Process engineers in small cleanrooms coat silicon wafers with photoresist by spinning them. They need the spinning unit of a bench-top spin coater: a vacuum chuck with its catch bowl, spindle and drive. It drops into an existing cabinet that supplies suction, nitrogen, 48 V power and motor control.

The operator sets the wafer down by eye, taking it by the edge from the side with tweezers. Suction must hold it even when it sits slightly off centre. No metal may touch the wafer. Resist thrown off must run to the drain by itself, and nitrogen must keep solvent vapour away from the drive. Chuck and bowl come out for washing in isopropanol with no more than one hand tool.

The cabinet's lid is shut during a run and returns the spray to the bowl. It seats in the bowl's rim, on a bevel that narrows from 147.5 to 144.5 mm diameter over a depth of 2.5 mm. We need 200 units a year.

| Item | Target or limit |
|---|---|
| Wafer | SEMI M1, 125 x 0.625 mm, one 42.5 mm flat |
| Speed | coating at 3,000 to 6,000 rpm, top speed at least 9,000 rpm |
| Acceleration | at least 5,000 rpm/s |
| Holding | wafer 1 mm off centre stays put at 9,000 rpm |
| Run-out of the wafer face | at most 0.1 mm |
| Suction supply | 65 to 80 kPa below atmosphere, 8 mm tube |
| Nitrogen | 2 to 5 L/min from 20 to 50 kPa, 6 mm tube |
| Drain | hose of 16 mm bore |
| Mounting on the cabinet top | four M5 at 180 x 165 mm, within 220 x 210 mm |
| Depth below the cabinet top | at most 210 mm |
| Mass without cables | at most 4 kg |
| Surroundings | 15 to 40 °C |

**Design reasoning**

**What the wafer asks for**

The wafer weighs 18 g. At 9,000 rpm (942 rad/s) and 1 mm off centre it pulls sideways with 0.018 x 942² x 0.001 = 16 N. I want twice that in friction. With a cautious coefficient of 0.1, this takes 320 N of suction, or a sealed circle of 79 mm at 65 kPa. The flat limits the circle from outside, as it lies only 58.8 mm from the axis.

I choose a motor rated for 10,000 rpm and size everything that turns for that speed, because a wrong program could command it.

**Holding the wafer**

1. **A 100 mm chuck with a sealing ring near its edge.** The ring's crest runs on a 93 mm circle, so 6,790 mm² x 0.065 MPa = 440 N. That gives 44 N of friction. A 60 mm chuck, sealed at 53 mm, would give 14 N and let the wafer slip. The wafer overhangs the 100 mm disc by 12.5 mm, and by 8.8 mm at the flat, so resist flies off clear of the ring.

2. **Acetal for the disc.** Aluminium would be stiffer, but metal may not touch the wafer. Spinning stress at a central hole is about 0.84 x 1,410 x 1,047² x 0.05² = 3.2 MPa. The pressed-in bushing adds about 0.83 x 2,800 x 0.1 / 20 = 12 MPa at its bore. Acetal yields only at about 65 MPa, but creep under the lasting 12 MPa must be worked out before release. Seven circular grooves at 5.6 mm pitch, joined by eight radial ones, spread the suction.

3. **A half-dovetail seat for the rim ring.** The 2 mm FKM ring weighs 1.7 g and is thrown outward with 0.0017 x 0.0465 x 1,047² = 87 N in all. Its stretch from 89 to 91 mm holds it only to about 1,350 rpm, by estimate; above that it could climb a straight outer wall. So the seat's outer wall leans inward at 24 degrees and wedges the ring down. The ring stands 0.17 mm proud; the wafer flattens it until the face stops the wafer.

**Getting suction into a turning shaft**

4. **A hollow spindle with a chamber between two lip seals.** A hollow-shaft motor with a rotary union below it would also work, but resist sucked past a chipped wafer would then run through the motor. Here the suction leaves above the motor.

5. **Seals on a 6 mm tail below the bearings.** The lips run at 3.1 m/s at 10,000 rpm. On the 12 mm shaft near the chuck they would run at 6.3 m/s and make about four times the heat, right under the wafer. On the tail I estimate 5 W for the pair. Both open towards the atmosphere, so air pressure closes the lips and pushes the cases onto the 7 mm web between them.

6. **The centre screw is the last piece of pipe.** It is bored 1.5 mm, and its head lies 0.3 mm below the face. Air from the radial grooves passes over the head into the bore.

**Taking the chuck off and putting it back true**

7. **A steel bushing on a 7:24 taper.** Screwing acetal straight to the spindle would put about 500 N of screw load on plastic that creeps. A stainless bushing takes the load instead. The taper centres the chuck and still lets go by hand. The bushing is 20.1 mm in a 20 mm bore. At the worst tolerances 0.058 mm of interference remains, and warming from 20 to 40 °C takes 0.037 mm of it. Creep and the bore's growth at speed draw on the last 0.021 mm; if they use it up, the bushing must be made larger or held by more than its press fit.

8. **A pin that guards against wrong assembly.** A 3 mm pin drives a slot in the bushing. With the slot off the pin the chuck, held level, stands 6 mm high, and the screw ends 0.7 mm short of its thread. On a tilted chuck the screw might still touch the thread, so this is to be tested.

**Drive and bearings**

9. **Motor in line, through a bellows coupling.** A belt would save depth but pull sideways on the spindle. In line, the unit reaches 181 mm below the cabinet top, which fits. Rotor and wafer have about 0.00011 kg m². At 5,000 rpm/s (524 rad/s²) they need 0.058 N m, plus about 0.005 for the seals. A 150 W motor gives 150 / 1,047 = 0.14 N m.

10. **A 12 x 24 x 6 bearing above and an 8 x 22 x 7 below.** The upper one is located both ways. The lower one floats on a wave washer of about 30 N, which takes out the play.

**Keeping resist in the bowl and vapour out of the drive**

11. **A bowl with a leaning basin.** The lid's bevel sets its width. The floor falls 3 degrees to a spout behind the spindle. The wafer face lies 4 mm above the rim, because tweezers could hardly work in the 10 mm between wafer and wall.

12. **No screws in the wet face.** Bolts through the floor would each need a seal. Instead an O-ring on the housing, squeezed 15%, grips the bowl's collar. The spout hangs loose in a drain fitting that stays in the deck.

13. **Nitrogen up the middle.** It rises through the housing, then through the 2 mm gap between hub and collar, and leaves under the disc. A 0.6 mm orifice in the fitting meters it.

14. **A 6 mm stainless deck.** I estimate that it rings at 236 Hz with the drive on it, against 167 Hz at 10,000 rpm. At 4 mm that would drop to roughly 130 Hz, inside the running range. At 10 mm the unit would weigh 4.2 kg.

**Making 200 a year**

- **Chuck:** turned from stress-relieved rod. Face, grooves and seat are cut after the bushing is pressed in, so they run true to the taper; then it is balanced.
- **Bushing and screw:** turned stainless, passivated.
- **Spindle:** turned 420 stainless, gun-drilled, hardened at the seal track; taper, journals and tail are ground in one holding.
- **Housing:** turned 6061, anodised. Both bearing seats step down from the top, so one chucking cuts them.
- **Bowl:** turned from thick PP, basin milled on an angle plate. The volume is small for a mould, and a floor of 3 to 9 mm would sink in one.
- **Drain:** turned PP.
- **Deck:** laser cut, countersunk, tapped.
- **Bought:** motor, coupling, bearings, seals, O-rings, circlips, wave washer, pin, fittings, screws, cables.

**Order of assembly**

1. Press one greased lip seal into the housing from above and one from below; drop in the wave washer.
2. On the bench, fit pin, upper bearing, circlip and lower bearing to the spindle.
3. Lower the spindle through the seals on a fitting sleeve; fit the bore circlip and hub ring.
4. Clamp the coupling to the motor, bolt the motor on, and tighten the upper clamp through its key hole.
5. Fit the fittings, the deck and the drain.
6. Fit the bowl ring and push the bowl down.
7. Fit the rim ring to the chuck, set slot over pin, and tighten the screw, with its own ring on the neck, to 0.4 N m.
8. Plug in the motor and encoder cables.

**Check against the brief**

| Target | Verdict |
|---|---|
| Wafer | met: crest at 46.5 mm, flat at 58.8 mm |
| 9,000 rpm | drive rated for 10,000; rim ring and deck resonance to be tested |
| 5,000 rpm/s | met: 0.063 of 0.14 N m |
| Holding 1 mm off centre | met by calculation: 44 N against 16 N, provided the rim ring seals |
| Run-out 0.1 mm | to be tested |
| Suction | met: 8 mm push-in fitting; 440 N at the weakest supply |
| Nitrogen | estimated 2.3 to 3.5 L/min; flow and vapour barrier to be tested |
| Drain | met: barbs for a 16 mm hose; the floor's lowest point lies in the spout's bore |
| Mounting | met: 200 x 187 mm, with four 5.5 mm holes at 180 x 165 mm |
| Depth | met: 181 mm |
| Mass | met: deck 1.7, housing 0.55, motor 0.44, the rest 0.4, about 3.1 kg |
| No metal on the wafer | met: screw 0.3 mm below the face |
| Lid | met: bevel as given |
| One tool for washing | one screwdriver; the bowl's pull, estimated at 35 to 55 N, to be tested |
| 15 to 40 °C | bushing fit not shown: 0.021 mm left at 40 °C, before creep and speed; full unit to be tested |

Trade-offs I accept:

- About 10 mm between wafer and bowl wall is tight, and splash-back must be watched. This stays open until coating trials; if drops return to the wafer, the buyer must be asked for a wider lid.
- The rim ring is squeezed only 8.5%, below the usual 10 to 25%, because more would bow the wafer. Whether it seals is still open: a leak test with the thinnest cord must show it, or the seat must be made shallower, with a softer ring to keep the wafer flat.
- Acetal rules out strong acids, and the rings must come off before any acetone.
- Lip seals and rings wear and need replacing.
- A flatted 100 mm wafer needs a smaller chuck.

design.py (build123d, millimetres) builds the pieces and their assembly, and ends with product, the parts list, where each made piece names the folder of its shop programs. Its other words: bodies: what moves as one, the first standing still; joins: how the copies of a body hold; joints: a tree, each at 0 in the pose drawn; flexible: thin and springy; cables: drawn only; order: each copy with the way it comes from, and how far; show: about six seconds of the product at work; stands: false if it is held, hung or bolted down; mounted: what a wall, door or bench holds; part_of: the larger machine; yearly: how many are made in a year; spec: the ratings, loads, sizes and flows of such a product; harnesses: wires and cables with their ends, holds and runs, cut to length; tolerances: datums, sizes and fits that matter, by piece.

FILE: design.py
"""Spin coater vacuum chuck in its catch bowl, on a hollow motor-driven spindle."""
import math

from build123d import *

# Heights (_Z, _TOP, _END) count from the top of the deck.

# Threads: major diameter, pitch
M4, M5, M24X1, G1_8 = (4, 0.7), (5, 0.8), (24, 1), (9.73, 0.907)
M4_CLEAR, M5_CLEAR = 4.5, 5.5
EDGE, FINE_EDGE = 0.5, 0.3
LEAD_ANGLE, LEAD_L = 20, 1.5  # lead-ins for seals and press fits
LEAD = 2 * LEAD_L * math.tan(math.radians(LEAD_ANGLE))  # what one takes off the diameter

# Chuck, for SEMI M1 wafers of 125 mm. They overhang it all round, at the flat too, so that resist flies off clear of the ring.
CHUCK_D, CHUCK_T, FACE_Z, CHUCK_TURN = 100, 4.5, 26, 13
LIP_DROP, LIP_R, UNDER_R = 0.4, 2, 0.8
PLATFORM_D, SEAT_DEPTH, RIM_CORD = 91, 1.83, 2  # the ring stands so little proud that the wafer stays flat
SEAT_W, DOVETAIL, SEAT_R = 1.85, 24, 0.1  # half dovetail: the lip overhangs the ring and wedges it down at speed
SEAT_MOUTH_D = PLATFORM_D + 2 * SEAT_W
SEAT_FLOOR_D = SEAT_MOUTH_D + 2 * (SEAT_DEPTH - LIP_DROP) * math.tan(math.radians(DOVETAIL))
CIRCLES, CIRCLE_R, CIRCLE_PITCH, CIRCLE_DEPTH = 7, 8, 5.6, 0.25
RADIALS, RADIAL_DEPTH, GROOVE_R = 8, 0.3, 0.5  # evenly spaced
CIRCLE_RADII = [CIRCLE_R + i * CIRCLE_PITCH for i in range(CIRCLES)]
RECESS_D, RECESS_DEPTH = 7, 3.3
HUB_D, HUB_R, HUB_Z, HUB_BORE, SKIRT_BORE, SKIRT_END = 40, 1, 11, 20, 32, 6.5

# Hub bushing: it sits on the spindle's taper and takes the screw's head, so that no plastic is clamped
BUSHING_D, BUSHING_END, BUSHING_TOP, BUSHING_WEB = HUB_BORE + 0.1, 7.5, FACE_Z - RECESS_DEPTH, 2
SOCKET_TOP = BUSHING_TOP - BUSHING_WEB
KNURL_TOP = 16  # the plain land above the knurl seals in the hub
SLOT_W, SLOT_DEPTH = 3.3, 6.5  # with the slot off the pin, the chuck stands too high for the screw to reach its thread

# Vacuum screw, for a PH1 driver and 0.4 N m
HEAD_D, HEAD_H, HEAD_R = 6.5, 3, 0.7
CROSS_L, CROSS_W, CROSS_DEPTH, CROSS_CONE = 3.8, 1, 2, 2.4
SCREW_L, SCREW_BORE, NECK_D, NECK_L = 8, 1.5, 3.2, 1.5
LOCK_CORD, LOCK_BORE = 1, 4.7  # a ring on the neck rubs in the bushing and keeps the screw from walking out

# Deck
DECK_W, DECK_DEPTH = 200, 187  # front and side edges
DECK_T, DECK_R, DECK_BOLTS = 6, 6, GridLocations(180, 165, 2, 2)  # with the drive on it, it rings at 1.4 times the top speed
DECK_BORE, DECK_SCREWS, DECK_SCREW_L, DECK_CSK = 44.5, PolarLocations(30.5, 3, 30), 12, 9.4
DECK_SCREW_Z = (2.24 * M4[0] - DECK_CSK) / 2  # the heads lie clear of the bowl

# Bowl. The wafer lies above its rim: the spray is returned by the host's lid
BOWL_D, BOWL_H, BOWL_WALL, BOWL_LAND, BOWL_BEVEL = 149.5, 22, 2.5, 1, 2.5  # just under 150, to go into the vise
BOWL_BORE, BEVEL_D = BOWL_D - 2 * BOWL_WALL, BOWL_D - 2 * BOWL_LAND
FLOOR_DEPTH, FLOOR_SLOPE, FLOOR_R = 13.5, 3, 8  # the basin leans, so that its whole floor falls to the spout
BASIN = Location((0, 0, BOWL_H - BOWL_BEVEL), (-FLOOR_SLOPE, 0, 0))
COLLAR_D, COLLAR_BORE, COLLAR_TOP, COLLAR_R, COLLAR_LEAD = 52, 44, 19, 2, 1
COLLAR_MOUTH_D = COLLAR_BORE + 2 * COLLAR_LEAD * math.tan(math.radians(30))
BEVEL_END_D = BEVEL_D - (BEVEL_D - BOWL_BORE) * (BOWL_H - COLLAR_TOP) / BOWL_BEVEL
SPOUT_D, SPOUT_L = 15, 8
BOWL_CORD, BOWL_GLAND_D, BOWL_GLAND_W, BOWL_GLAND_Z = 2, 40.6, 2.6, 2.3  # a ring on the housing grips the collar; the bowl pulls off by hand

# Drain for a hose of 16 mm bore. It stays in the deck, and the bowl's spout hangs in its socket
DRAIN_Y, DRAIN_BORE, DRAIN_TOP, DRAIN_END = 60, 12, -0.3, -44
DRAIN_SOCKET_D, DRAIN_SOCKET_DEPTH, DRAIN_NECK_D, DRAIN_NECK_L = SPOUT_D + 2, SPOUT_L + 1.5, 22.6, 1.5
DRAIN_FLANGE_D, DRAIN_FLATS, DRAIN_FLANGE_END, TUBE_D = 30, 27, -14, 15.6
BARB_H, BARB_L = 0.8, 6
BARB_STARTS = [DRAIN_END + i * BARB_L for i in range(3)]

# Bearings (ISO 15) and lip seals (DIN 3760): bore, outside, width
SHAFT_D, JOURNAL_D, TAIL_D = 12, 8, 6
UPPER_BEARING, UPPER_BEARING_Z = (SHAFT_D, 24, 6), -2
LOWER_BEARING, LOWER_BEARING_Z = (JOURNAL_D, 22, 7), -31
UPPER_BEARING_TOP, LOWER_BEARING_TOP = UPPER_BEARING_Z + UPPER_BEARING[2], LOWER_BEARING_Z + LOWER_BEARING[2]
SEAL, PORT_Z, WEB_T = (TAIL_D, 16, 7), -44.5, 7  # the seals run on the thin tail, far from the chuck; the air presses each onto the web between them
UPPER_SEAL_Z, LOWER_SEAL_TOP = PORT_Z + WEB_T / 2, PORT_Z - WEB_T / 2
WAVE_D, WAVE_BORE, WAVE_T, WAVE_H = 21.6, 17.8, 0.3, 1  # 2.06 high when free, and 1.2 once it has lifted the spindle through the play of circlip and bearings
WAVE_Z = LOWER_BEARING_Z - WAVE_H
BORE_CLIP_D, BORE_CLIP_W, BORE_CLIP_T = 25.2, 1.3, 1.2  # DIN 472, 24
SHAFT_CLIP_D, SHAFT_CLIP_W, SHAFT_CLIP_T = 11.5, 1.1, 1  # DIN 471, 12

# Spindle
SPINDLE_TOP, SPINDLE_END, SHOULDER_D, SHOULDER_TOP, TAIL_TOP = 20, -70, 14, 7, -33.5
NOSE_TAPER = 7 / 24  # centres and squares the chuck, and lets go by hand; nose and socket are blued to one pair of gauges, within 0.1 in height
SLIP_D, CLAMP_D, TIP_D, TIP_L = SHAFT_D - 0.03, TAIL_D - 0.01, 4.5, 2  # the upper bearing, the coupling and the seals slide over these
RELIEF_W, RELIEF_DEPTH = 1.1, 0.25
HUB_CORD, GLAND_D, GLAND_W, GLAND_Z = 1.5, 8.9, 2, 16.5
SPINDLE_TAP, SPINDLE_DRILL, SPINDLE_BORE, SPINDLE_BORE_END, CROSS_HOLE_D, CROSS_HOLE_SINK = 7, 10, 2.5, PORT_Z - 1.5, 2, 3
PIN_D, PIN_L, PIN_Z, PIN_X, PIN_HOLE_D, BALANCE_Z = 3, 6, 12, 2.8, 2.97, -8

# Housing
NOSE_D, NOSE_TOP, SPIGOT_D, SPIGOT_TOP = 30, 9.5, COLLAR_BORE - 0.25, 5
FLANGE_D, FLANGE_END, BODY_D, BODY_END, FLAT_X = 70, -12.5, 56, -105, 24.5
PASSAGE_D, CHAMBER_D, BELL_TOP = 22.4, 10, -57
PORT_TAP, PORT_DEPTH, PORT_D = 8, 11, 5
PURGE_Z, PURGE_TAP, PURGE_DEPTH, PURGE_D, PURGE_X = -23, 5.5, 9.5, 2.5, -17.3
PURGE_ORIFICE = 0.6  # in the fitting; it meters the purge gas
BLIND_TAP, BLIND_DEPTH, KEY_HOLE_D, WEEP_Z = 8.5, 11, 4, BODY_END + 4

# Motor and coupling
MOTOR_SQ, MOTOR_L, MOTOR_FLANGE_T, MOTOR_SPIGOT_D, MOTOR_SPIGOT_H, MOTOR_SHAFT_D, MOTOR_SHAFT_L = 40, 82, 5, 30, 2.5, 8, 25
MOTOR_SCREWS, MOTOR_SCREW_L = PolarLocations(23, 4, 45), 12
ENCODER_SQ, ENCODER_L, SOCKET_D, SOCKET_Y, POWER_DROP, ENCODER_DROP = 36, 20, 14, 30, 46, 72
COUPLING_D, COUPLING_L, COUPLING_HUB, COUPLING_WAVES, CLAMP_Y, CLAMP_INSET = 25, 32, 11, 4, 8.25, 4
COUPLING_Z = BODY_END + MOTOR_SHAFT_L - COUPLING_HUB
CLAMP_HEIGHTS = (CLAMP_INSET, COUPLING_L - CLAMP_INSET)
DECK_HEIGHT = MOTOR_L - BODY_END

CUT = Mode.SUBTRACT


def rod(d, z0, z1, mode=Mode.ADD):
    """A cylinder between two heights."""
    with Locations((0, 0, (z0 + z1) / 2)):
        Cylinder(d / 2, abs(z1 - z0), mode=mode)


def taper(d0, z0, d1, z1, mode=Mode.ADD):
    """A cone that rises from z0 to z1."""
    with Locations((0, 0, (z0 + z1) / 2)):
        Cone(d0 / 2, d1 / 2, z1 - z0, mode=mode)


def drilled(d, depth):
    """A blind hole with its 140 degree point."""
    rod(d, -depth, 0, CUT)
    taper(0, -depth - d / 2 / math.tan(math.radians(70)), d, -depth, CUT)


def core(thread):
    return round(thread[0] - thread[1], 1)


def tapped(thread, length, depth):
    drilled(core(thread), depth)
    rod(thread[0], -length, 0, CUT)


def rims(builder, *places):
    """The circular edges at these (diameter, height)."""
    return [e for e in builder.edges().filter_by(GeomType.CIRCLE) for d, z in places if abs(e.radius - d / 2) + abs(e.arc_center.Z - z) < 1e-4]


def nose(z):
    """The diameter of the spindle's taper at this height."""
    return SHOULDER_D - NOSE_TAPER * (z - SHOULDER_TOP)


def make_chuck():
    lip, under = FACE_Z - LIP_DROP, FACE_Z - CHUCK_T
    with BuildPart() as chuck:
        rod(CHUCK_D, under, lip)
        taper(SEAT_FLOOR_D, FACE_Z - SEAT_DEPTH, SEAT_MOUTH_D, lip, CUT)
        rod(PLATFORM_D, under, FACE_Z)
        rod(HUB_D, SKIRT_END, under)
        rod(SKIRT_BORE, SKIRT_END, HUB_Z, CUT)
        rod(HUB_BORE, HUB_Z, BUSHING_TOP, CUT)
        Hole(RECESS_D / 2)
        fillet(rims(chuck, (SEAT_MOUTH_D, lip), (SEAT_FLOOR_D, FACE_Z - SEAT_DEPTH)), SEAT_R)
        fillet(rims(chuck, (CHUCK_D, lip)), LIP_R)
        fillet(rims(chuck, (CHUCK_D, under)), UNDER_R)
        fillet(rims(chuck, (HUB_D, under)), HUB_R)
        chamfer(rims(chuck, (HUB_D, SKIRT_END), (HUB_BORE, HUB_Z)), EDGE)
        with BuildSketch(Plane.XZ):  # circular vacuum grooves
            with Locations(*[(r, FACE_Z + GROOVE_R - CIRCLE_DEPTH) for r in CIRCLE_RADII]):
                Circle(GROOVE_R)
        revolve(axis=Axis.Z, mode=CUT)
        with Locations((0, 0, FACE_Z + GROOVE_R - RADIAL_DEPTH)):  # radial grooves, from the screw's recess to the last circle
            with PolarLocations(CIRCLE_RADII[-1] / 2, RADIALS):
                Cylinder(GROOVE_R, CIRCLE_RADII[-1], rotation=(0, -90, 0), mode=CUT)
            with PolarLocations(CIRCLE_RADII[-1], RADIALS):
                Sphere(GROOVE_R, rotation=(0, -90, 0), mode=CUT)
    return chuck.part


def make_hub_bushing():
    with BuildPart() as bushing:
        rod(BUSHING_D, BUSHING_END, BUSHING_TOP - LEAD_L)
        taper(BUSHING_D, BUSHING_TOP - LEAD_L, BUSHING_D - LEAD, BUSHING_TOP)
        with Locations((0, 0, BUSHING_END)):  # drive slot, right across for balance
            Box(2 * BUSHING_D, SLOT_W, 2 * SLOT_DEPTH, mode=CUT)
        chamfer(bushing.edges().filter_by(Axis.X).group_by(Axis.Z)[0], EDGE)
        taper(nose(BUSHING_END), BUSHING_END, nose(SOCKET_TOP), SOCKET_TOP, CUT)
        with Locations((0, 0, BUSHING_TOP)):
            CounterSinkHole(LOCK_BORE / 2, LOCK_BORE / 2 + FINE_EDGE, counter_sink_angle=60)
    return bushing.part


def make_vacuum_screw():
    with BuildPart() as screw:
        rod(HEAD_D, 0, HEAD_H)
        rod(NECK_D, -NECK_L, 0)
        rod(M4[0], -SCREW_L, -NECK_L)
        fillet(rims(screw, (HEAD_D, HEAD_H)), HEAD_R)
        chamfer(rims(screw, (M4[0], -SCREW_L)), EDGE)
        with Locations((0, 0, HEAD_H)):
            CounterSinkHole(SCREW_BORE / 2, CROSS_CONE / 2, counter_sink_angle=90)
        with BuildSketch(Plane.XY.offset(HEAD_H)):  # cross recess with straight wings and a flat floor
            SlotOverall(CROSS_L, CROSS_W)
            SlotOverall(CROSS_L, CROSS_W, rotation=90)
        extrude(amount=-CROSS_DEPTH, mode=CUT)
    return screw.part


def make_bowl():
    with BuildPart() as basin:
        rod(BOWL_BORE, -FLOOR_DEPTH, FLOOR_DEPTH)
        Hole(COLLAR_D / 2)
        fillet(rims(basin, (BOWL_BORE, -FLOOR_DEPTH)), FLOOR_R)
        fillet(rims(basin, (COLLAR_D, -FLOOR_DEPTH)), COLLAR_R)
    with BuildPart() as bowl:
        rod(BOWL_D, 0, BOWL_H)
        chamfer(rims(bowl, (BOWL_D, 0)), EDGE)
        fillet(rims(bowl, (BOWL_D, BOWL_H)), FINE_EDGE)
        taper(BEVEL_END_D, COLLAR_TOP, BEVEL_D, BOWL_H, CUT)
        Hole(COLLAR_BORE / 2)
        taper(COLLAR_MOUTH_D, 0, COLLAR_BORE, COLLAR_LEAD, CUT)
        add(BASIN * basin.part, mode=CUT)
        with Locations((0, DRAIN_Y)):
            rod(SPOUT_D, -SPOUT_L, 0)
            Hole(DRAIN_BORE / 2)
    return bowl.part


def make_drain():
    with BuildPart() as drain:
        with BuildSketch(Plane.XY.offset(DRAIN_FLANGE_END)):
            Circle(DRAIN_FLANGE_D / 2)
            Rectangle(2 * DRAIN_FLANGE_D, DRAIN_FLATS, mode=Mode.INTERSECT)
        extrude(amount=-DECK_T - DRAIN_FLANGE_END)
        rod(DRAIN_NECK_D, -DECK_T, DRAIN_NECK_L - DECK_T)
        rod(M24X1[0], DRAIN_NECK_L - DECK_T, DRAIN_TOP)
        chamfer(rims(drain, (M24X1[0], DRAIN_TOP)), EDGE)
        drilled(DRAIN_SOCKET_D, DRAIN_SOCKET_DEPTH)
        rod(TUBE_D, DRAIN_END, DRAIN_FLANGE_END)
        with Locations(*[(0, 0, z) for z in BARB_STARTS]):
            taper(TUBE_D, 0, TUBE_D + 2 * BARB_H, BARB_L - BARB_H)
            taper(TUBE_D + 2 * BARB_H, BARB_L - BARB_H, TUBE_D, BARB_L)
        Hole(DRAIN_BORE / 2)
    return drain.part


def make_deck():
    with BuildPart() as deck:
        with BuildSketch():
            RectangleRounded(DECK_W, DECK_DEPTH, DECK_R)
        extrude(amount=-DECK_T)
        Hole(DECK_BORE / 2)
        with Locations((0, DRAIN_Y)):
            Hole(M24X1[0] / 2)
        with DECK_BOLTS:
            Hole(M5_CLEAR / 2)
        with DECK_SCREWS:  # ISO 10642 M4
            CounterSinkHole(M4_CLEAR / 2, DECK_CSK / 2, counter_sink_angle=90)
    return deck.part


def make_spindle():
    with BuildPart() as spindle:
        taper(SHOULDER_D, SHOULDER_TOP, nose(SPINDLE_TOP), SPINDLE_TOP)
        chamfer(rims(spindle, (nose(SPINDLE_TOP), SPINDLE_TOP)), FINE_EDGE)
        rod(SHOULDER_D, GLAND_Z - GLAND_W / 2, GLAND_Z + GLAND_W / 2, CUT)
        rod(GLAND_D, GLAND_Z - GLAND_W / 2, GLAND_Z + GLAND_W / 2)
        rod(SHOULDER_D, UPPER_BEARING_TOP, SHOULDER_TOP)
        rod(SHAFT_D - 2 * RELIEF_DEPTH, UPPER_BEARING_TOP - RELIEF_W, UPPER_BEARING_TOP)
        rod(SHAFT_D, UPPER_BEARING_Z, UPPER_BEARING_TOP - RELIEF_W)  # upper journal
        rod(SHAFT_CLIP_D, UPPER_BEARING_Z - SHAFT_CLIP_W, UPPER_BEARING_Z)
        rod(SLIP_D, LOWER_BEARING_TOP, UPPER_BEARING_Z - SHAFT_CLIP_W)
        rod(JOURNAL_D - 2 * RELIEF_DEPTH, LOWER_BEARING_TOP - RELIEF_W, LOWER_BEARING_TOP)
        rod(JOURNAL_D, LOWER_BEARING_Z, LOWER_BEARING_TOP - RELIEF_W)  # lower journal
        taper(CLAMP_D, TAIL_TOP, JOURNAL_D, LOWER_BEARING_Z)
        rod(CLAMP_D, SPINDLE_END + TIP_L, TAIL_TOP)  # tail, for seals and coupling
        taper(TIP_D, SPINDLE_END, CLAMP_D, SPINDLE_END + TIP_L)
        chamfer(rims(spindle, (SLIP_D, LOWER_BEARING_TOP)), FINE_EDGE)
        with Locations((0, 0, SPINDLE_TOP)):
            tapped(M4, SPINDLE_TAP, SPINDLE_DRILL)
            taper(M4[0], -FINE_EDGE, M4[0] + 2 * FINE_EDGE, 0, CUT)
        rod(SPINDLE_BORE, SPINDLE_BORE_END, SPINDLE_TOP, CUT)
        with Locations(Location((CLAMP_D / 2, 0, PORT_Z), (0, 90, 0))):  # countersunk to pass the upper seal's lip
            CounterSinkHole(CROSS_HOLE_D / 2, CROSS_HOLE_SINK / 2, CLAMP_D / 2, counter_sink_angle=90)
        with Locations(*[Location((0, 0, z), (0, 90, 0)) for z in (PIN_Z, BALANCE_Z)]):  # the pin bottoms in one; the other offsets its weight
            rod(PIN_HOLE_D, PIN_X, SHAFT_D, CUT)
    return spindle.part


def make_housing():
    with BuildPart() as housing:
        with BuildSketch(Plane.XY.offset(BODY_END)):
            Circle(BODY_D / 2)
            Rectangle(2 * FLAT_X, 2 * BODY_D, mode=Mode.INTERSECT)
        extrude(amount=FLANGE_END - BODY_END)
        rod(FLANGE_D, FLANGE_END, -DECK_T)
        rod(SPIGOT_D, -DECK_T, SPIGOT_TOP)
        rod(FLANGE_D, BOWL_GLAND_Z - BOWL_GLAND_W / 2, BOWL_GLAND_Z + BOWL_GLAND_W / 2, CUT)
        rod(BOWL_GLAND_D, -DECK_T, SPIGOT_TOP)
        rod(NOSE_D, SPIGOT_TOP, NOSE_TOP)
        rod(UPPER_BEARING[1], UPPER_BEARING_Z, NOSE_TOP, CUT)  # both bearing seats step down from the top
        rod(BORE_CLIP_D, UPPER_BEARING_TOP, UPPER_BEARING_TOP + BORE_CLIP_W, CUT)
        rod(PASSAGE_D, LOWER_BEARING_TOP + LEAD_L, UPPER_BEARING_Z, CUT)
        taper(LOWER_BEARING[1], LOWER_BEARING_TOP, PASSAGE_D, LOWER_BEARING_TOP + LEAD_L, CUT)
        rod(LOWER_BEARING[1], WAVE_Z, LOWER_BEARING_TOP, CUT)
        taper(SEAL[1], WAVE_Z - LEAD_L, SEAL[1] + LEAD, WAVE_Z, CUT)
        rod(SEAL[1], UPPER_SEAL_Z, WAVE_Z, CUT)
        rod(CHAMBER_D, LOWER_SEAL_TOP, UPPER_SEAL_Z, CUT)
        rod(SEAL[1], BELL_TOP, LOWER_SEAL_TOP, CUT)
        taper(SEAL[1] + LEAD, BELL_TOP, SEAL[1], BELL_TOP + LEAD_L, CUT)
        rod(MOTOR_SPIGOT_D, BODY_END, BELL_TOP, CUT)
        chamfer(rims(housing, (NOSE_D, NOSE_TOP), (SPIGOT_D, SPIGOT_TOP), (FLANGE_D, -DECK_T), (FLANGE_D, FLANGE_END), (MOTOR_SPIGOT_D, BODY_END)), EDGE)
        chamfer(rims(housing, (UPPER_BEARING[1], NOSE_TOP)), FINE_EDGE)
        with Locations(VACUUM_PORT):  # ISO 228 G1/8
            tapped(G1_8, PORT_TAP, PORT_DEPTH)
            rod(PORT_D, -FLAT_X, 0, CUT)
        with Locations(PURGE_PORT):
            tapped(M5, PURGE_TAP, PURGE_DEPTH)
        with Locations((PURGE_X, 0, SPIGOT_TOP)):  # purge gas rises between hub and collar
            drilled(PURGE_D, SPIGOT_TOP - PURGE_Z)
        with Locations(*[Location((0, CLAMP_Y, COUPLING_Z + z), (0, 90, 0)) for z in CLAMP_HEIGHTS]):  # for the coupling's key
            rod(KEY_HOLE_D, 0, FLAT_X, CUT)
        with Locations(Location((0, 0, WEEP_Z), (0, 90, 0))):  # lets out what passes a worn seal and is flung off the coupling
            rod(KEY_HOLE_D, 0, FLAT_X, CUT)
        with DECK_SCREWS:
            rod(M4[0], FLANGE_END, -DECK_T, CUT)
        with MOTOR_SCREWS, Locations(Location((0, 0, BODY_END), (180, 0, 0))):
            tapped(M4, BLIND_TAP, BLIND_DEPTH)
    return housing.part


# Bought parts

def make_o_ring(bore, cord):
    with BuildPart() as ring:
        Torus((bore + cord) / 2, cord / 2)
    return ring.part


def make_inner_ring(bore, outside, width):
    with BuildPart() as ring:
        rod(bore + 0.32 * (outside - bore), 0, width)
        Hole(bore / 2)
        with Locations((0, 0, width / 2)):
            Torus((bore + 0.45 * (outside - bore)) / 2, 0.13 * (outside - bore))
    return ring.part


def make_outer_ring(bore, outside, width):
    with BuildPart() as ring:
        rod(outside, 0, width)
        chamfer(ring.edges().filter_by(GeomType.CIRCLE), FINE_EDGE)
        Hole((bore + 0.35 * (outside - bore)) / 2)
        with Locations((0, 0, width / 2)):  # raceway
            Torus((bore + 0.45 * (outside - bore)) / 2, 0.13 * (outside - bore) + 0.03, mode=CUT)
    return ring.part


def make_lip_seal(bore, outside, width):
    """Open side up, with the lip as it sits on the shaft."""
    r, rim = bore / 2, outside / 2
    with BuildPart() as seal:
        with BuildSketch(Plane.XZ):
            Polygon((r + 0.8, 0), (rim - 0.4, 0), (rim, 0.6), (rim, width - 0.6), (rim - 0.4, width), (rim - 1.2, width), (rim - 1.2, 1.5),
                    (r + 1.5, 1.5), (r + 1.8, 0.9 * width), (r + 1, 0.9 * width), (r, 0.7 * width), (r, 0.6 * width), (r + 0.8, 1.5), align=None)
        revolve(axis=Axis.Z)
    return seal.part


def make_wave_washer():
    rise = (WAVE_H - WAVE_T) / 2
    turns = [math.radians(a) for a in range(0, 360, 10)]
    edges = [Edge.make_spline([(d / 2 * math.cos(a), d / 2 * math.sin(a), rise + rise * math.cos(3 * a)) for a in turns], periodic=True) for d in (WAVE_BORE, WAVE_D)]
    with BuildPart() as washer:
        extrude(Face.make_surface_from_curves(*edges), amount=WAVE_T, dir=(0, 0, 1))
    return washer.part


def make_bore_circlip():
    r, band, lug, gap = BORE_CLIP_D / 2, 2.1, 4.4, 5.2
    with BuildPart() as clip:
        with BuildSketch():
            Circle(r)
            with Locations((0, -0.5)):
                Circle(r - band, mode=CUT)
            with PolarLocations(r - lug / 2 - 0.1, 2, 245, 100):
                Circle(lug / 2)
                Circle(1, mode=CUT)
            Rectangle(gap, 2 * r, align=(Align.CENTER, Align.MAX), mode=CUT)
        extrude(amount=BORE_CLIP_T)
    return clip.part


def make_shaft_circlip():
    r, band, lug, gap = SHAFT_CLIP_D / 2, 1.4, 3.2, 3.3
    with BuildPart() as clip:
        with BuildSketch():
            with Locations((0, 0.4)):
                Circle(r + band)
            Circle(r, mode=CUT)
            with PolarLocations(r + lug / 2 + 0.1, 2, 245, 100):
                Circle(lug / 2)
                Circle(0.85, mode=CUT)
            Rectangle(gap, 2 * r, align=(Align.CENTER, Align.MAX), mode=CUT)
        extrude(amount=SHAFT_CLIP_T)
    return clip.part


def make_drive_pin():
    with BuildPart() as pin:
        rod(PIN_D, 0, PIN_L)
        chamfer(pin.edges().filter_by(GeomType.CIRCLE), EDGE)
    return pin.part


def make_cap_screw(d, length, head, key):
    with BuildPart() as screw:
        rod(head, 0, d)
        rod(d, -length, 0)
        chamfer(rims(screw, (head, d), (d, -length)), d / 10)
        with BuildSketch(Plane.XY.offset(d)):
            RegularPolygon(key / 2, 6, major_radius=False)
        extrude(amount=-0.55 * d, mode=CUT)
    return screw.part


def make_countersunk_screw(d, length, key):
    with BuildPart() as screw:
        taper(d, -0.62 * d, 2.24 * d, 0)
        rod(d, -length, 0)
        chamfer(rims(screw, (d, -length)), d / 10)
        with BuildSketch():
            RegularPolygon(key / 2, 6, major_radius=False)
        extrude(amount=-0.44 * d, mode=CUT)
    return screw.part


def make_fitting(thread, length, tube, hexagon, hexagon_h, height, orifice):
    with BuildPart() as fitting:
        with BuildSketch():
            RegularPolygon(hexagon / 2, 6, major_radius=False, rotation=30)
        extrude(amount=hexagon_h)
        rod(thread[0], -length, 0)
        rod(hexagon - 0.2, 0, height - 2.5)
        rod(tube + 2, 0, height)
        rod(tube + 4, height - 1.4, height)  # release collar
        rod(tube + 0.2, 2.5, height, CUT)
        Hole(orifice / 2)
    return fitting.part


def make_coupling():
    wave = (COUPLING_L - 2 * COUPLING_HUB) / COUPLING_WAVES
    with BuildPart() as coupling:
        rod(COUPLING_D, 0, COUPLING_L)
        with BuildSketch(Plane.XZ):
            with Locations(*[(COUPLING_D / 2, COUPLING_HUB + i * wave) for i in range(COUPLING_WAVES + 1)]):
                SlotOverall(9, 1.1)
        revolve(axis=Axis.Z, mode=CUT)
        Hole(TAIL_D / 2)
        rod(MOTOR_SHAFT_D, 0, COUPLING_HUB, CUT)
        rod(14.4, COUPLING_HUB, COUPLING_L - COUPLING_HUB, CUT)
        with Locations(*[Location((0, CLAMP_Y, z), (0, 90, 0)) for z in CLAMP_HEIGHTS]):  # slit and clamp screw of each hub
            Box(2 * CLAMP_INSET, 2 * CLAMP_Y, 1, mode=CUT)
            rod(4.8, 5, COUPLING_D, CUT)
            rod(4.5, 5, 7.5)
    return coupling.part


def make_motor():
    with BuildPart() as motor:
        with BuildSketch():
            RectangleRounded(MOTOR_SQ, MOTOR_SQ, 3)
        extrude(amount=ENCODER_L - MOTOR_L)
        with BuildSketch():
            RectangleRounded(ENCODER_SQ, ENCODER_SQ, 3)
        extrude(amount=-MOTOR_L)
        rod(MOTOR_SPIGOT_D - 0.02, 0, MOTOR_SPIGOT_H)
        with MOTOR_SCREWS:
            Hole(M4_CLEAR / 2)
            rod(2 * M4_CLEAR, -MOTOR_L, -MOTOR_FLANGE_T, CUT)
        with Locations(*[Location((0, 0, -z), (90, 0, 0)) for z in (POWER_DROP, ENCODER_DROP)]):  # the sockets face away from the drain
            rod(SOCKET_D, 0, SOCKET_Y)
        rod(MOTOR_SHAFT_D + 0.1, ENCODER_L - MOTOR_L, MOTOR_SPIGOT_H, CUT)
    return motor.part


def make_motor_shaft():
    with BuildPart() as shaft:
        rod(MOTOR_SHAFT_D, ENCODER_L - MOTOR_L + 1, MOTOR_SHAFT_L)
        chamfer(rims(shaft, (MOTOR_SHAFT_D, MOTOR_SHAFT_L)), FINE_EDGE)
    return shaft.part


VACUUM_PORT, PURGE_PORT = Location((FLAT_X, 0, PORT_Z), (0, 90, 0)), Location((-FLAT_X, 0, PURGE_Z), (0, -90, 0))


def at(z, x=0, y=0):
    """A point of the product, by its height over the deck."""
    return [x, y, DECK_HEIGHT + z]


def place(z=0, turn=0):
    return Location(tuple(at(z)), (0, 0, turn))


if __name__ == "__main__":
    flip = Rot(180, 0, 0)
    deck_screw = make_countersunk_screw(M4[0], DECK_SCREW_L, key=2.5)
    motor_screw = make_cap_screw(M4[0], MOTOR_SCREW_L, head=7, key=3)
    assembly = Compound(children=[
        place() * make_deck(),  # Deck-1
        place() * make_bowl(),  # Bowl-1
        place() * Pos(0, DRAIN_Y) * make_drain(),  # Drain-1
        place() * make_housing(),  # Housing-1
        place(0, CHUCK_TURN) * make_chuck(),  # Chuck-1
        place(0, CHUCK_TURN) * make_hub_bushing(),  # Hub bushing-1
        place(0, CHUCK_TURN) * make_spindle(),  # Spindle-1
        place(FACE_Z - RECESS_DEPTH, CHUCK_TURN) * make_vacuum_screw(),  # Vacuum screw-1
        place(FACE_Z - SEAT_DEPTH + RIM_CORD / 2) * make_o_ring(PLATFORM_D, RIM_CORD),  # Rim O-ring-1
        place(GLAND_Z) * make_o_ring(GLAND_D, HUB_CORD),  # Hub O-ring-1
        place(BOWL_GLAND_Z) * make_o_ring(BOWL_GLAND_D, BOWL_CORD),  # Bowl O-ring-1
        place(FACE_Z - RECESS_DEPTH - NECK_L / 2) * make_o_ring(NECK_D, LOCK_CORD),  # Screw O-ring-1
        place(PIN_Z, CHUCK_TURN) * Location((PIN_X, 0, 0), (0, 90, 0)) * make_drive_pin(),  # Drive pin-1
        place(UPPER_BEARING_Z) * make_inner_ring(*UPPER_BEARING),  # Upper bearing inner ring-1
        place(UPPER_BEARING_Z) * make_outer_ring(*UPPER_BEARING),  # Upper bearing outer ring-1
        place(LOWER_BEARING_Z) * make_inner_ring(*LOWER_BEARING),  # Lower bearing inner ring-1
        place(LOWER_BEARING_Z) * make_outer_ring(*LOWER_BEARING),  # Lower bearing outer ring-1
        place(UPPER_BEARING_TOP) * make_bore_circlip(),  # Bore circlip-1
        place(UPPER_BEARING_Z - SHAFT_CLIP_T) * make_shaft_circlip(),  # Shaft circlip-1
        place(WAVE_Z) * make_wave_washer(),  # Wave washer-1
        place(UPPER_SEAL_Z) * make_lip_seal(*SEAL),  # Upper shaft seal-1
        place(LOWER_SEAL_TOP) * flip * make_lip_seal(*SEAL),  # Lower shaft seal-1
        place() * VACUUM_PORT * make_fitting(G1_8, length=6, tube=8, hexagon=14, hexagon_h=5, height=21, orifice=6),  # Vacuum fitting-1
        place() * PURGE_PORT * make_fitting(M5, length=4, tube=6, hexagon=12, hexagon_h=4, height=19, orifice=PURGE_ORIFICE),  # Purge fitting-1
        place(COUPLING_Z) * make_coupling(),  # Coupling-1
        place(BODY_END) * make_motor(),  # Motor-1
        place(BODY_END) * make_motor_shaft(),  # Motor shaft-1
        *[place(DECK_SCREW_Z) * spot * deck_screw for spot in DECK_SCREWS],  # Deck screw
        *[place(BODY_END - MOTOR_FLANGE_T) * spot * flip * motor_screw for spot in MOTOR_SCREWS],  # Motor screw
    ])


def thread(size, male, z0, z1, y=0):
    return [{"male": male, "d": size[0], "pitch": size[1], "from": [0, y, z0], "to": [0, y, z1]}]


def fit(d, z, size, ra):
    return {"at": [0, d / 2, z], "size": size, "ra": ra}


def put(way, travel, *names):
    return {"put": list(names), "from": way, "travel": travel}


def copies(name, spots):
    return [f"{name}-{i + 1}" for i, _ in enumerate(spots)]


ABOVE, BELOW = [0, 0, 1], [0, 0, -1]
MOTOR = "brushless servo motor 40 flange, 48 V 150 W, 10000 rpm, with encoder"
LIP_SEAL = "rotary shaft seal 6 x 16 x 7, PTFE lip, FKM-covered case"

product = {
    "name": "Spin coater vacuum chuck with catch bowl",
    "yearly": 200,
    "part_of": "spin coater",
    "stands": False,
    "mounted": ["Deck-1"],
    "pieces": {
        "Chuck": {"folder": "chuck", "material": "acetal (POM)", "finish": "#e4e4e6 plastic"},
        "Hub bushing": {"folder": "hub_bushing", "material": "stainless steel 303", "finish": "stainless steel"},
        "Bowl": {"folder": "bowl", "material": "PP", "finish": "#cdcdc6 plastic"},
        "Drain": {"folder": "drain", "material": "PP", "finish": "#cdcdc6 plastic", "threads": thread(M24X1, True, DRAIN_NECK_L - DECK_T, DRAIN_TOP)},
        "Deck": {"folder": "deck", "material": "stainless steel 304", "finish": "stainless steel", "threads": thread(M24X1, False, -DECK_T, 0, DRAIN_Y)},
        "Housing": {"folder": "housing", "material": "aluminium 6061-T6", "finish": "anodised aluminium"},
        "Spindle": {"folder": "spindle", "material": "stainless steel 420", "finish": "stainless steel", "threads": thread(M4, False, SPINDLE_TOP, SPINDLE_TOP - SPINDLE_TAP)},
        "Vacuum screw": {"folder": "vacuum_screw", "material": "stainless steel 316", "finish": "stainless steel", "threads": thread(M4, True, -NECK_L, -SCREW_L)},
        "Rim O-ring": {"bought": "O-ring 89 x 2, FKM 60 Shore A, green", "material": "rubber FKM", "finish": "#16977c rubber", "grams": 1.7},
        "Hub O-ring": {"bought": "O-ring 8.5 x 1.5, FKM 70 Shore A", "material": "rubber FKM", "finish": "#16977c rubber"},
        "Bowl O-ring": {"bought": "O-ring 40 x 2, FKM 70 Shore A", "material": "rubber FKM", "finish": "#16977c rubber"},
        "Screw O-ring": {"bought": "O-ring 3 x 1, FKM 70 Shore A", "material": "rubber FKM", "finish": "#16977c rubber"},
        "Drive pin": {"bought": "ISO2338 3x6", "material": "stainless steel 316", "finish": "stainless steel"},
        "Upper bearing inner ring": {"bought": "stainless deep groove ball bearing 6901-2Z, 12 x 24 x 6", "material": "stainless steel 440C"},
        "Upper bearing outer ring": {"bought": "stainless deep groove ball bearing 6901-2Z, 12 x 24 x 6", "material": "stainless steel 440C"},
        "Lower bearing inner ring": {"bought": "stainless deep groove ball bearing 608-2Z, 8 x 22 x 7", "material": "stainless steel 440C"},
        "Lower bearing outer ring": {"bought": "stainless deep groove ball bearing 608-2Z, 8 x 22 x 7", "material": "stainless steel 440C"},
        "Bore circlip": {"bought": "bore circlip DIN 472 24 x 1.2, groove 25.2 x 1.3", "material": "stainless spring steel 301", "finish": "stainless steel", "grams": 1.4, "flexible": True},
        "Shaft circlip": {"bought": "shaft circlip DIN 471 12 x 1, groove 11.5 x 1.1", "material": "stainless spring steel 301", "finish": "stainless steel", "grams": 0.5, "flexible": True},
        "Wave washer": {"bought": "wave spring washer for bearing 608, 21.6 x 17.8 x 0.3, 30 N", "material": "spring steel", "finish": "bright steel", "grams": 0.3, "flexible": True},
        "Upper shaft seal": {"bought": LIP_SEAL, "material": "rubber FKM", "finish": "brown rubber", "grams": 2.7},
        "Lower shaft seal": {"bought": LIP_SEAL, "material": "rubber FKM", "finish": "brown rubber", "grams": 2.7},
        "Vacuum fitting": {"bought": "straight push-in vacuum fitting G1/8 with sealing ring, 8 mm tube", "material": "brass", "finish": "nickel", "grams": 17, "threads": thread(G1_8, True, 0, -6)},
        "Purge fitting": {"bought": f"straight push-in gas fitting M5 with sealing ring, 6 mm tube, fixed orifice {PURGE_ORIFICE}", "material": "brass", "finish": "nickel", "grams": 11, "threads": thread(M5, True, 0, -4)},
        "Coupling": {"bought": "bellows coupling with two clamp hubs, 2 N m, 25 x 32, bores 6 and 8, 10000 rpm", "material": "aluminium hubs, stainless steel bellows", "finish": "aluminium", "grams": 30},
        "Motor": {"bought": MOTOR, "material": "aluminium and steel", "finish": "black paint", "grams": 410},
        "Motor shaft": {"bought": MOTOR, "material": "steel C45", "finish": "steel", "grams": 30},
        "Deck screw": {"bought": "ISO10642 M4x12", "material": "stainless steel 304", "finish": "stainless steel"},
        "Motor screw": {"bought": "ISO4762 M4x12", "material": "stainless steel 304", "finish": "stainless steel"},
    },
    "bodies": {
        "frame": ["Deck-1"],
        "rotor": ["Spindle-1", "Chuck-1", "Hub bushing-1", "Vacuum screw-1", "Rim O-ring-1", "Hub O-ring-1", "Screw O-ring-1", "Drive pin-1", "Shaft circlip-1",
                  "Upper bearing inner ring-1", "Lower bearing inner ring-1", "Coupling-1", "Motor shaft-1"],
    },
    "joins": [
        ["Bowl-1", "Deck-1", "rests"],
        ["Hub bushing-1", "Chuck-1", "press"],  # knurled
        ["Drive pin-1", "Spindle-1", "press"],
        ["Upper bearing inner ring-1", "Spindle-1", "press"],  # both journals are drawn at size and ground to their band
        ["Lower bearing inner ring-1", "Spindle-1", "press"],
        ["Upper shaft seal-1", "Housing-1", "press"],  # both seals are sold over size and drawn as fitted
        ["Lower shaft seal-1", "Housing-1", "press"],
        ["Rim O-ring-1", "Chuck-1", "press"],  # pushed through the seat's narrower mouth, and pinched all round under the lip
        ["Coupling-1", "Spindle-1", "clamp"],
        ["Coupling-1", "Motor shaft-1", "clamp"],
    ],
    "joints": [{"name": "spindle", "type": "hinge", "on": "frame", "moves": "rotor", "at": at(0), "axis": ABOVE}],
    "order": [
        {"put": ["Housing-1"]},
        put(ABOVE, 55, "Upper shaft seal-1"),  # both lips with PFPE vacuum grease
        put(BELOW, 60, "Lower shaft seal-1"),
        put(ABOVE, 45, "Wave washer-1"),
        {"group": "spindle", "steps": [  # on the bench, each bearing pressed by its inner ring
            {"put": ["Spindle-1"]},
            put([math.cos(math.radians(CHUCK_TURN)), math.sin(math.radians(CHUCK_TURN)), 0], 15, "Drive pin-1"),
            put(BELOW, 80, "Upper bearing outer ring-1", "Upper bearing inner ring-1"),
            put(BELOW, 75, "Shaft circlip-1"),
            put(BELOW, 50, "Lower bearing outer ring-1", "Lower bearing inner ring-1")]},
        put(ABOVE, 85, "@spindle"),  # the outer rings slide; a fitting sleeve takes the tail through the lips and is drawn off from below
        put(ABOVE, 25, "Bore circlip-1"),
        put(ABOVE, 10, "Hub O-ring-1"),  # greased, with the taper
        {"group": "drive", "steps": [{"put": ["Motor-1", "Motor shaft-1"]}, put(ABOVE, 20, "Coupling-1")]},
        put(BELOW, 50, "@drive"),
        put(BELOW, 90, *copies("Motor screw", MOTOR_SCREWS)),  # with thread lock; then the upper clamp is tightened through its key hole
        put([1, 0, 0], 20, "Vacuum fitting-1"),
        put([-1, 0, 0], 20, "Purge fitting-1"),
        put(ABOVE, 30, "Deck-1"),
        put(ABOVE, 20, *copies("Deck screw", DECK_SCREWS)),  # with thread lock
        put(BELOW, 15, "Drain-1"),
        put(ABOVE, 25, "Bowl O-ring-1"),
        put(ABOVE, 60, "Bowl-1"),
        {"group": "chuck", "steps": [
            {"put": ["Chuck-1"]},
            put(BELOW, 20, "Hub bushing-1"),  # before the wafer face is finished and the chuck balanced
            put(ABOVE, 10, "Rim O-ring-1")]},
        put(ABOVE, 120, "@chuck"),
        {"group": "screw", "steps": [{"put": ["Vacuum screw-1"]}, put(BELOW, 12, "Screw O-ring-1")]},  # rolled over the thread
        put(ABOVE, 145, "@screw"),
    ],
    "harnesses": [  # only their first length: they go on to the host's drive, which has the fuse and interlocks
        {"name": "Motor cable",
         "ends": {"motor": {"on": "Motor-1", "by": "M12 power 4", "at": at(BODY_END - POWER_DROP, y=-SOCKET_Y), "out": [0, -1, 0]},
                  "drive": {"by": "open", "at": at(BODY_END - POWER_DROP, y=-110), "out": [0, 1, 0]}},
         "runs": [["motor", 34, "drive"]],
         "cables": [{"kind": "4x0.75 screened cable", "d": 6.9, "from": "motor", "to": "drive", "cores": [
             ["U", "1", "1", "brown", 3.5], ["V", "2", "2", "black", 3.5], ["W", "3", "3", "grey", 3.5], ["PE", "4", "4", "green-yellow", 0]]}]},
        {"name": "Encoder cable",
         "ends": {"encoder": {"on": "Motor-1", "by": "M12 4", "at": at(BODY_END - ENCODER_DROP, y=-SOCKET_Y), "out": [0, -1, 0]},
                  "drive": {"by": "open", "at": at(BODY_END - ENCODER_DROP, y=-110), "out": [0, 1, 0]}},
         "runs": [["encoder", 40, "drive"]],
         "cables": [{"kind": "4x0.25 screened cable", "d": 5.2, "from": "encoder", "to": "drive", "cores": [
             ["+5V", "1", "1", "brown", 0.15], ["DATA+", "2", "2", "white", 0.02], ["GND", "3", "3", "blue", 0.15], ["DATA-", "4", "4", "black", 0.02]]}]},
    ],
    "show": [
        {"move": {"spindle": 360}, "seconds": 2, "steady": True},
        {"move": {"spindle": 1980}, "seconds": 3, "steady": True},
        {"move": {"spindle": 2160}, "seconds": 1, "steady": True},
    ],
    "tolerances": {
        "Chuck": {"general": "ISO 2768-mK", "datums": [[0, RECESS_D, BUSHING_TOP], [0, HUB_BORE / 2, KNURL_TOP]], "features": [
            fit(HUB_BORE, KNURL_TOP, "H7", 0.8),
            {"at": [10, 4, FACE_Z], "place": 0.025, "ra": 0.4},
            {"at": [0, SEAT_MOUTH_D / 2 + FINE_EDGE, FACE_Z - LIP_DROP], "place": 0.04},
            {"at": [0, (PLATFORM_D + SEAT_W) / 2, FACE_Z - SEAT_DEPTH], "place": 0.04, "ra": 0.4}]},
        "Hub bushing": {"general": "ISO 2768-fH", "datums": [[0, RECESS_D, BUSHING_TOP], [0, BUSHING_D / 2, SPINDLE_TOP]], "features": [
            fit(BUSHING_D, SPINDLE_TOP, "h7", 0.8)]},
        "Spindle": {"general": "ISO 2768-fH", "datums": [[0, (SHAFT_D + SHOULDER_D) / 4, UPPER_BEARING_TOP], [0, SHAFT_D / 2, 0]], "features": [
            fit(SHAFT_D, UPPER_BEARING_Z + 2, [0, 0.009], 0.4),  # light press fits
            fit(JOURNAL_D, LOWER_BEARING_Z + 2, [0, 0.007], 0.4),
            {"at": [SHAFT_D / 3, PIN_HOLE_D / 2, PIN_Z], "size": [0, 0.018]},
            fit(SLIP_D, BALANCE_Z, "h8", 0.8), fit(CLAMP_D, PORT_Z, "h6", 0.2)]},
        "Housing": {"general": "ISO 2768-mK", "datums": [[BODY_D / 2, 0, -DECK_T], [0, UPPER_BEARING[1] / 2, 0]], "features": [
            fit(UPPER_BEARING[1], UPPER_BEARING_Z + 2, "H7", 0.8), fit(LOWER_BEARING[1], LOWER_BEARING_Z + 2, "H7", 0.8),
            fit(SEAL[1], UPPER_SEAL_Z + 2, "H8", 0.8), fit(SEAL[1], LOWER_SEAL_TOP - 2, "H8", 0.8),
            fit(SPIGOT_D, -DECK_T / 2, "h9", 1.6), fit(BOWL_GLAND_D, BOWL_GLAND_Z, "h9", 1.6),
            fit(MOTOR_SPIGOT_D, BODY_END + 2, "H7", 1.6),
            {"at": [0, (WAVE_BORE + WAVE_D) / 4, WAVE_Z], "place": 0.05},  # these three faces set the bearings' preload
            {"at": [0, (PASSAGE_D + UPPER_BEARING[1]) / 4, UPPER_BEARING_Z], "place": 0.05},
            {"at": [0, (UPPER_BEARING[1] + BORE_CLIP_D) / 4, UPPER_BEARING_TOP + BORE_CLIP_W], "place": 0.05}]},
        "Bowl": {"general": "ISO 2768-mK", "datums": [[BOWL_D / 4, 0, 0], [0, COLLAR_BORE / 2, BOWL_GLAND_Z]], "features": [
            fit(COLLAR_BORE, BOWL_GLAND_Z, "H10", 1.6)]},
    },
    "spec": {
        "wafer": 125, "rpm": 10000, "volts": 48, "watts": 150, "mbar": 200, "range_c": [15, 40],
        "vacuum": ["Chuck-1", "Hub bushing-1", "Vacuum screw-1", "Spindle-1", "Housing-1", "Rim O-ring-1", "Hub O-ring-1", "Screw O-ring-1",
                   "Upper shaft seal-1", "Lower shaft seal-1", "Vacuum fitting-1"],
        "wetted": ["Chuck-1", "Rim O-ring-1", "Bowl-1", "Drain-1"],
        "meets": ["photoresist", "isopropanol"],
        "mates": [["Chuck-1", "wafer chuck 125", at(FACE_Z), ABOVE], ["Bowl-1", f"splash lid, bevel seat {BEVEL_D} to {BOWL_BORE}", at(BOWL_H), ABOVE],
                  ["Vacuum fitting-1", "push-in 8"], ["Purge fitting-1", "push-in 6"], ["Drain-1", "hose barb 16 mm"]],
        "loads": [{"joint": "spindle", "newton_metres": 0.43}],  # the motor's peak, three times its rating
        "flows": [
            {"of": "vacuum", "bar": -0.8, "in": at(FACE_Z - 1), "out": at(PORT_Z, FLAT_X + 15), "bore": SCREW_BORE},  # the screw is the throat
            {"of": "nitrogen", "bar": 0.5, "in": at(PURGE_Z, -FLAT_X - 15), "out": at(COLLAR_TOP - 1, -(HUB_D + COLLAR_BORE) / 4), "bore": PURGE_ORIFICE},  # the orifice is the throat
            {"of": "photoresist", "bar": 0, "in": at(BOWL_H - FLOOR_R, y=-DRAIN_Y), "out": at(DRAIN_END + 1, y=DRAIN_Y), "bore": DRAIN_BORE},  # from the floor's high side
        ],
    },
}
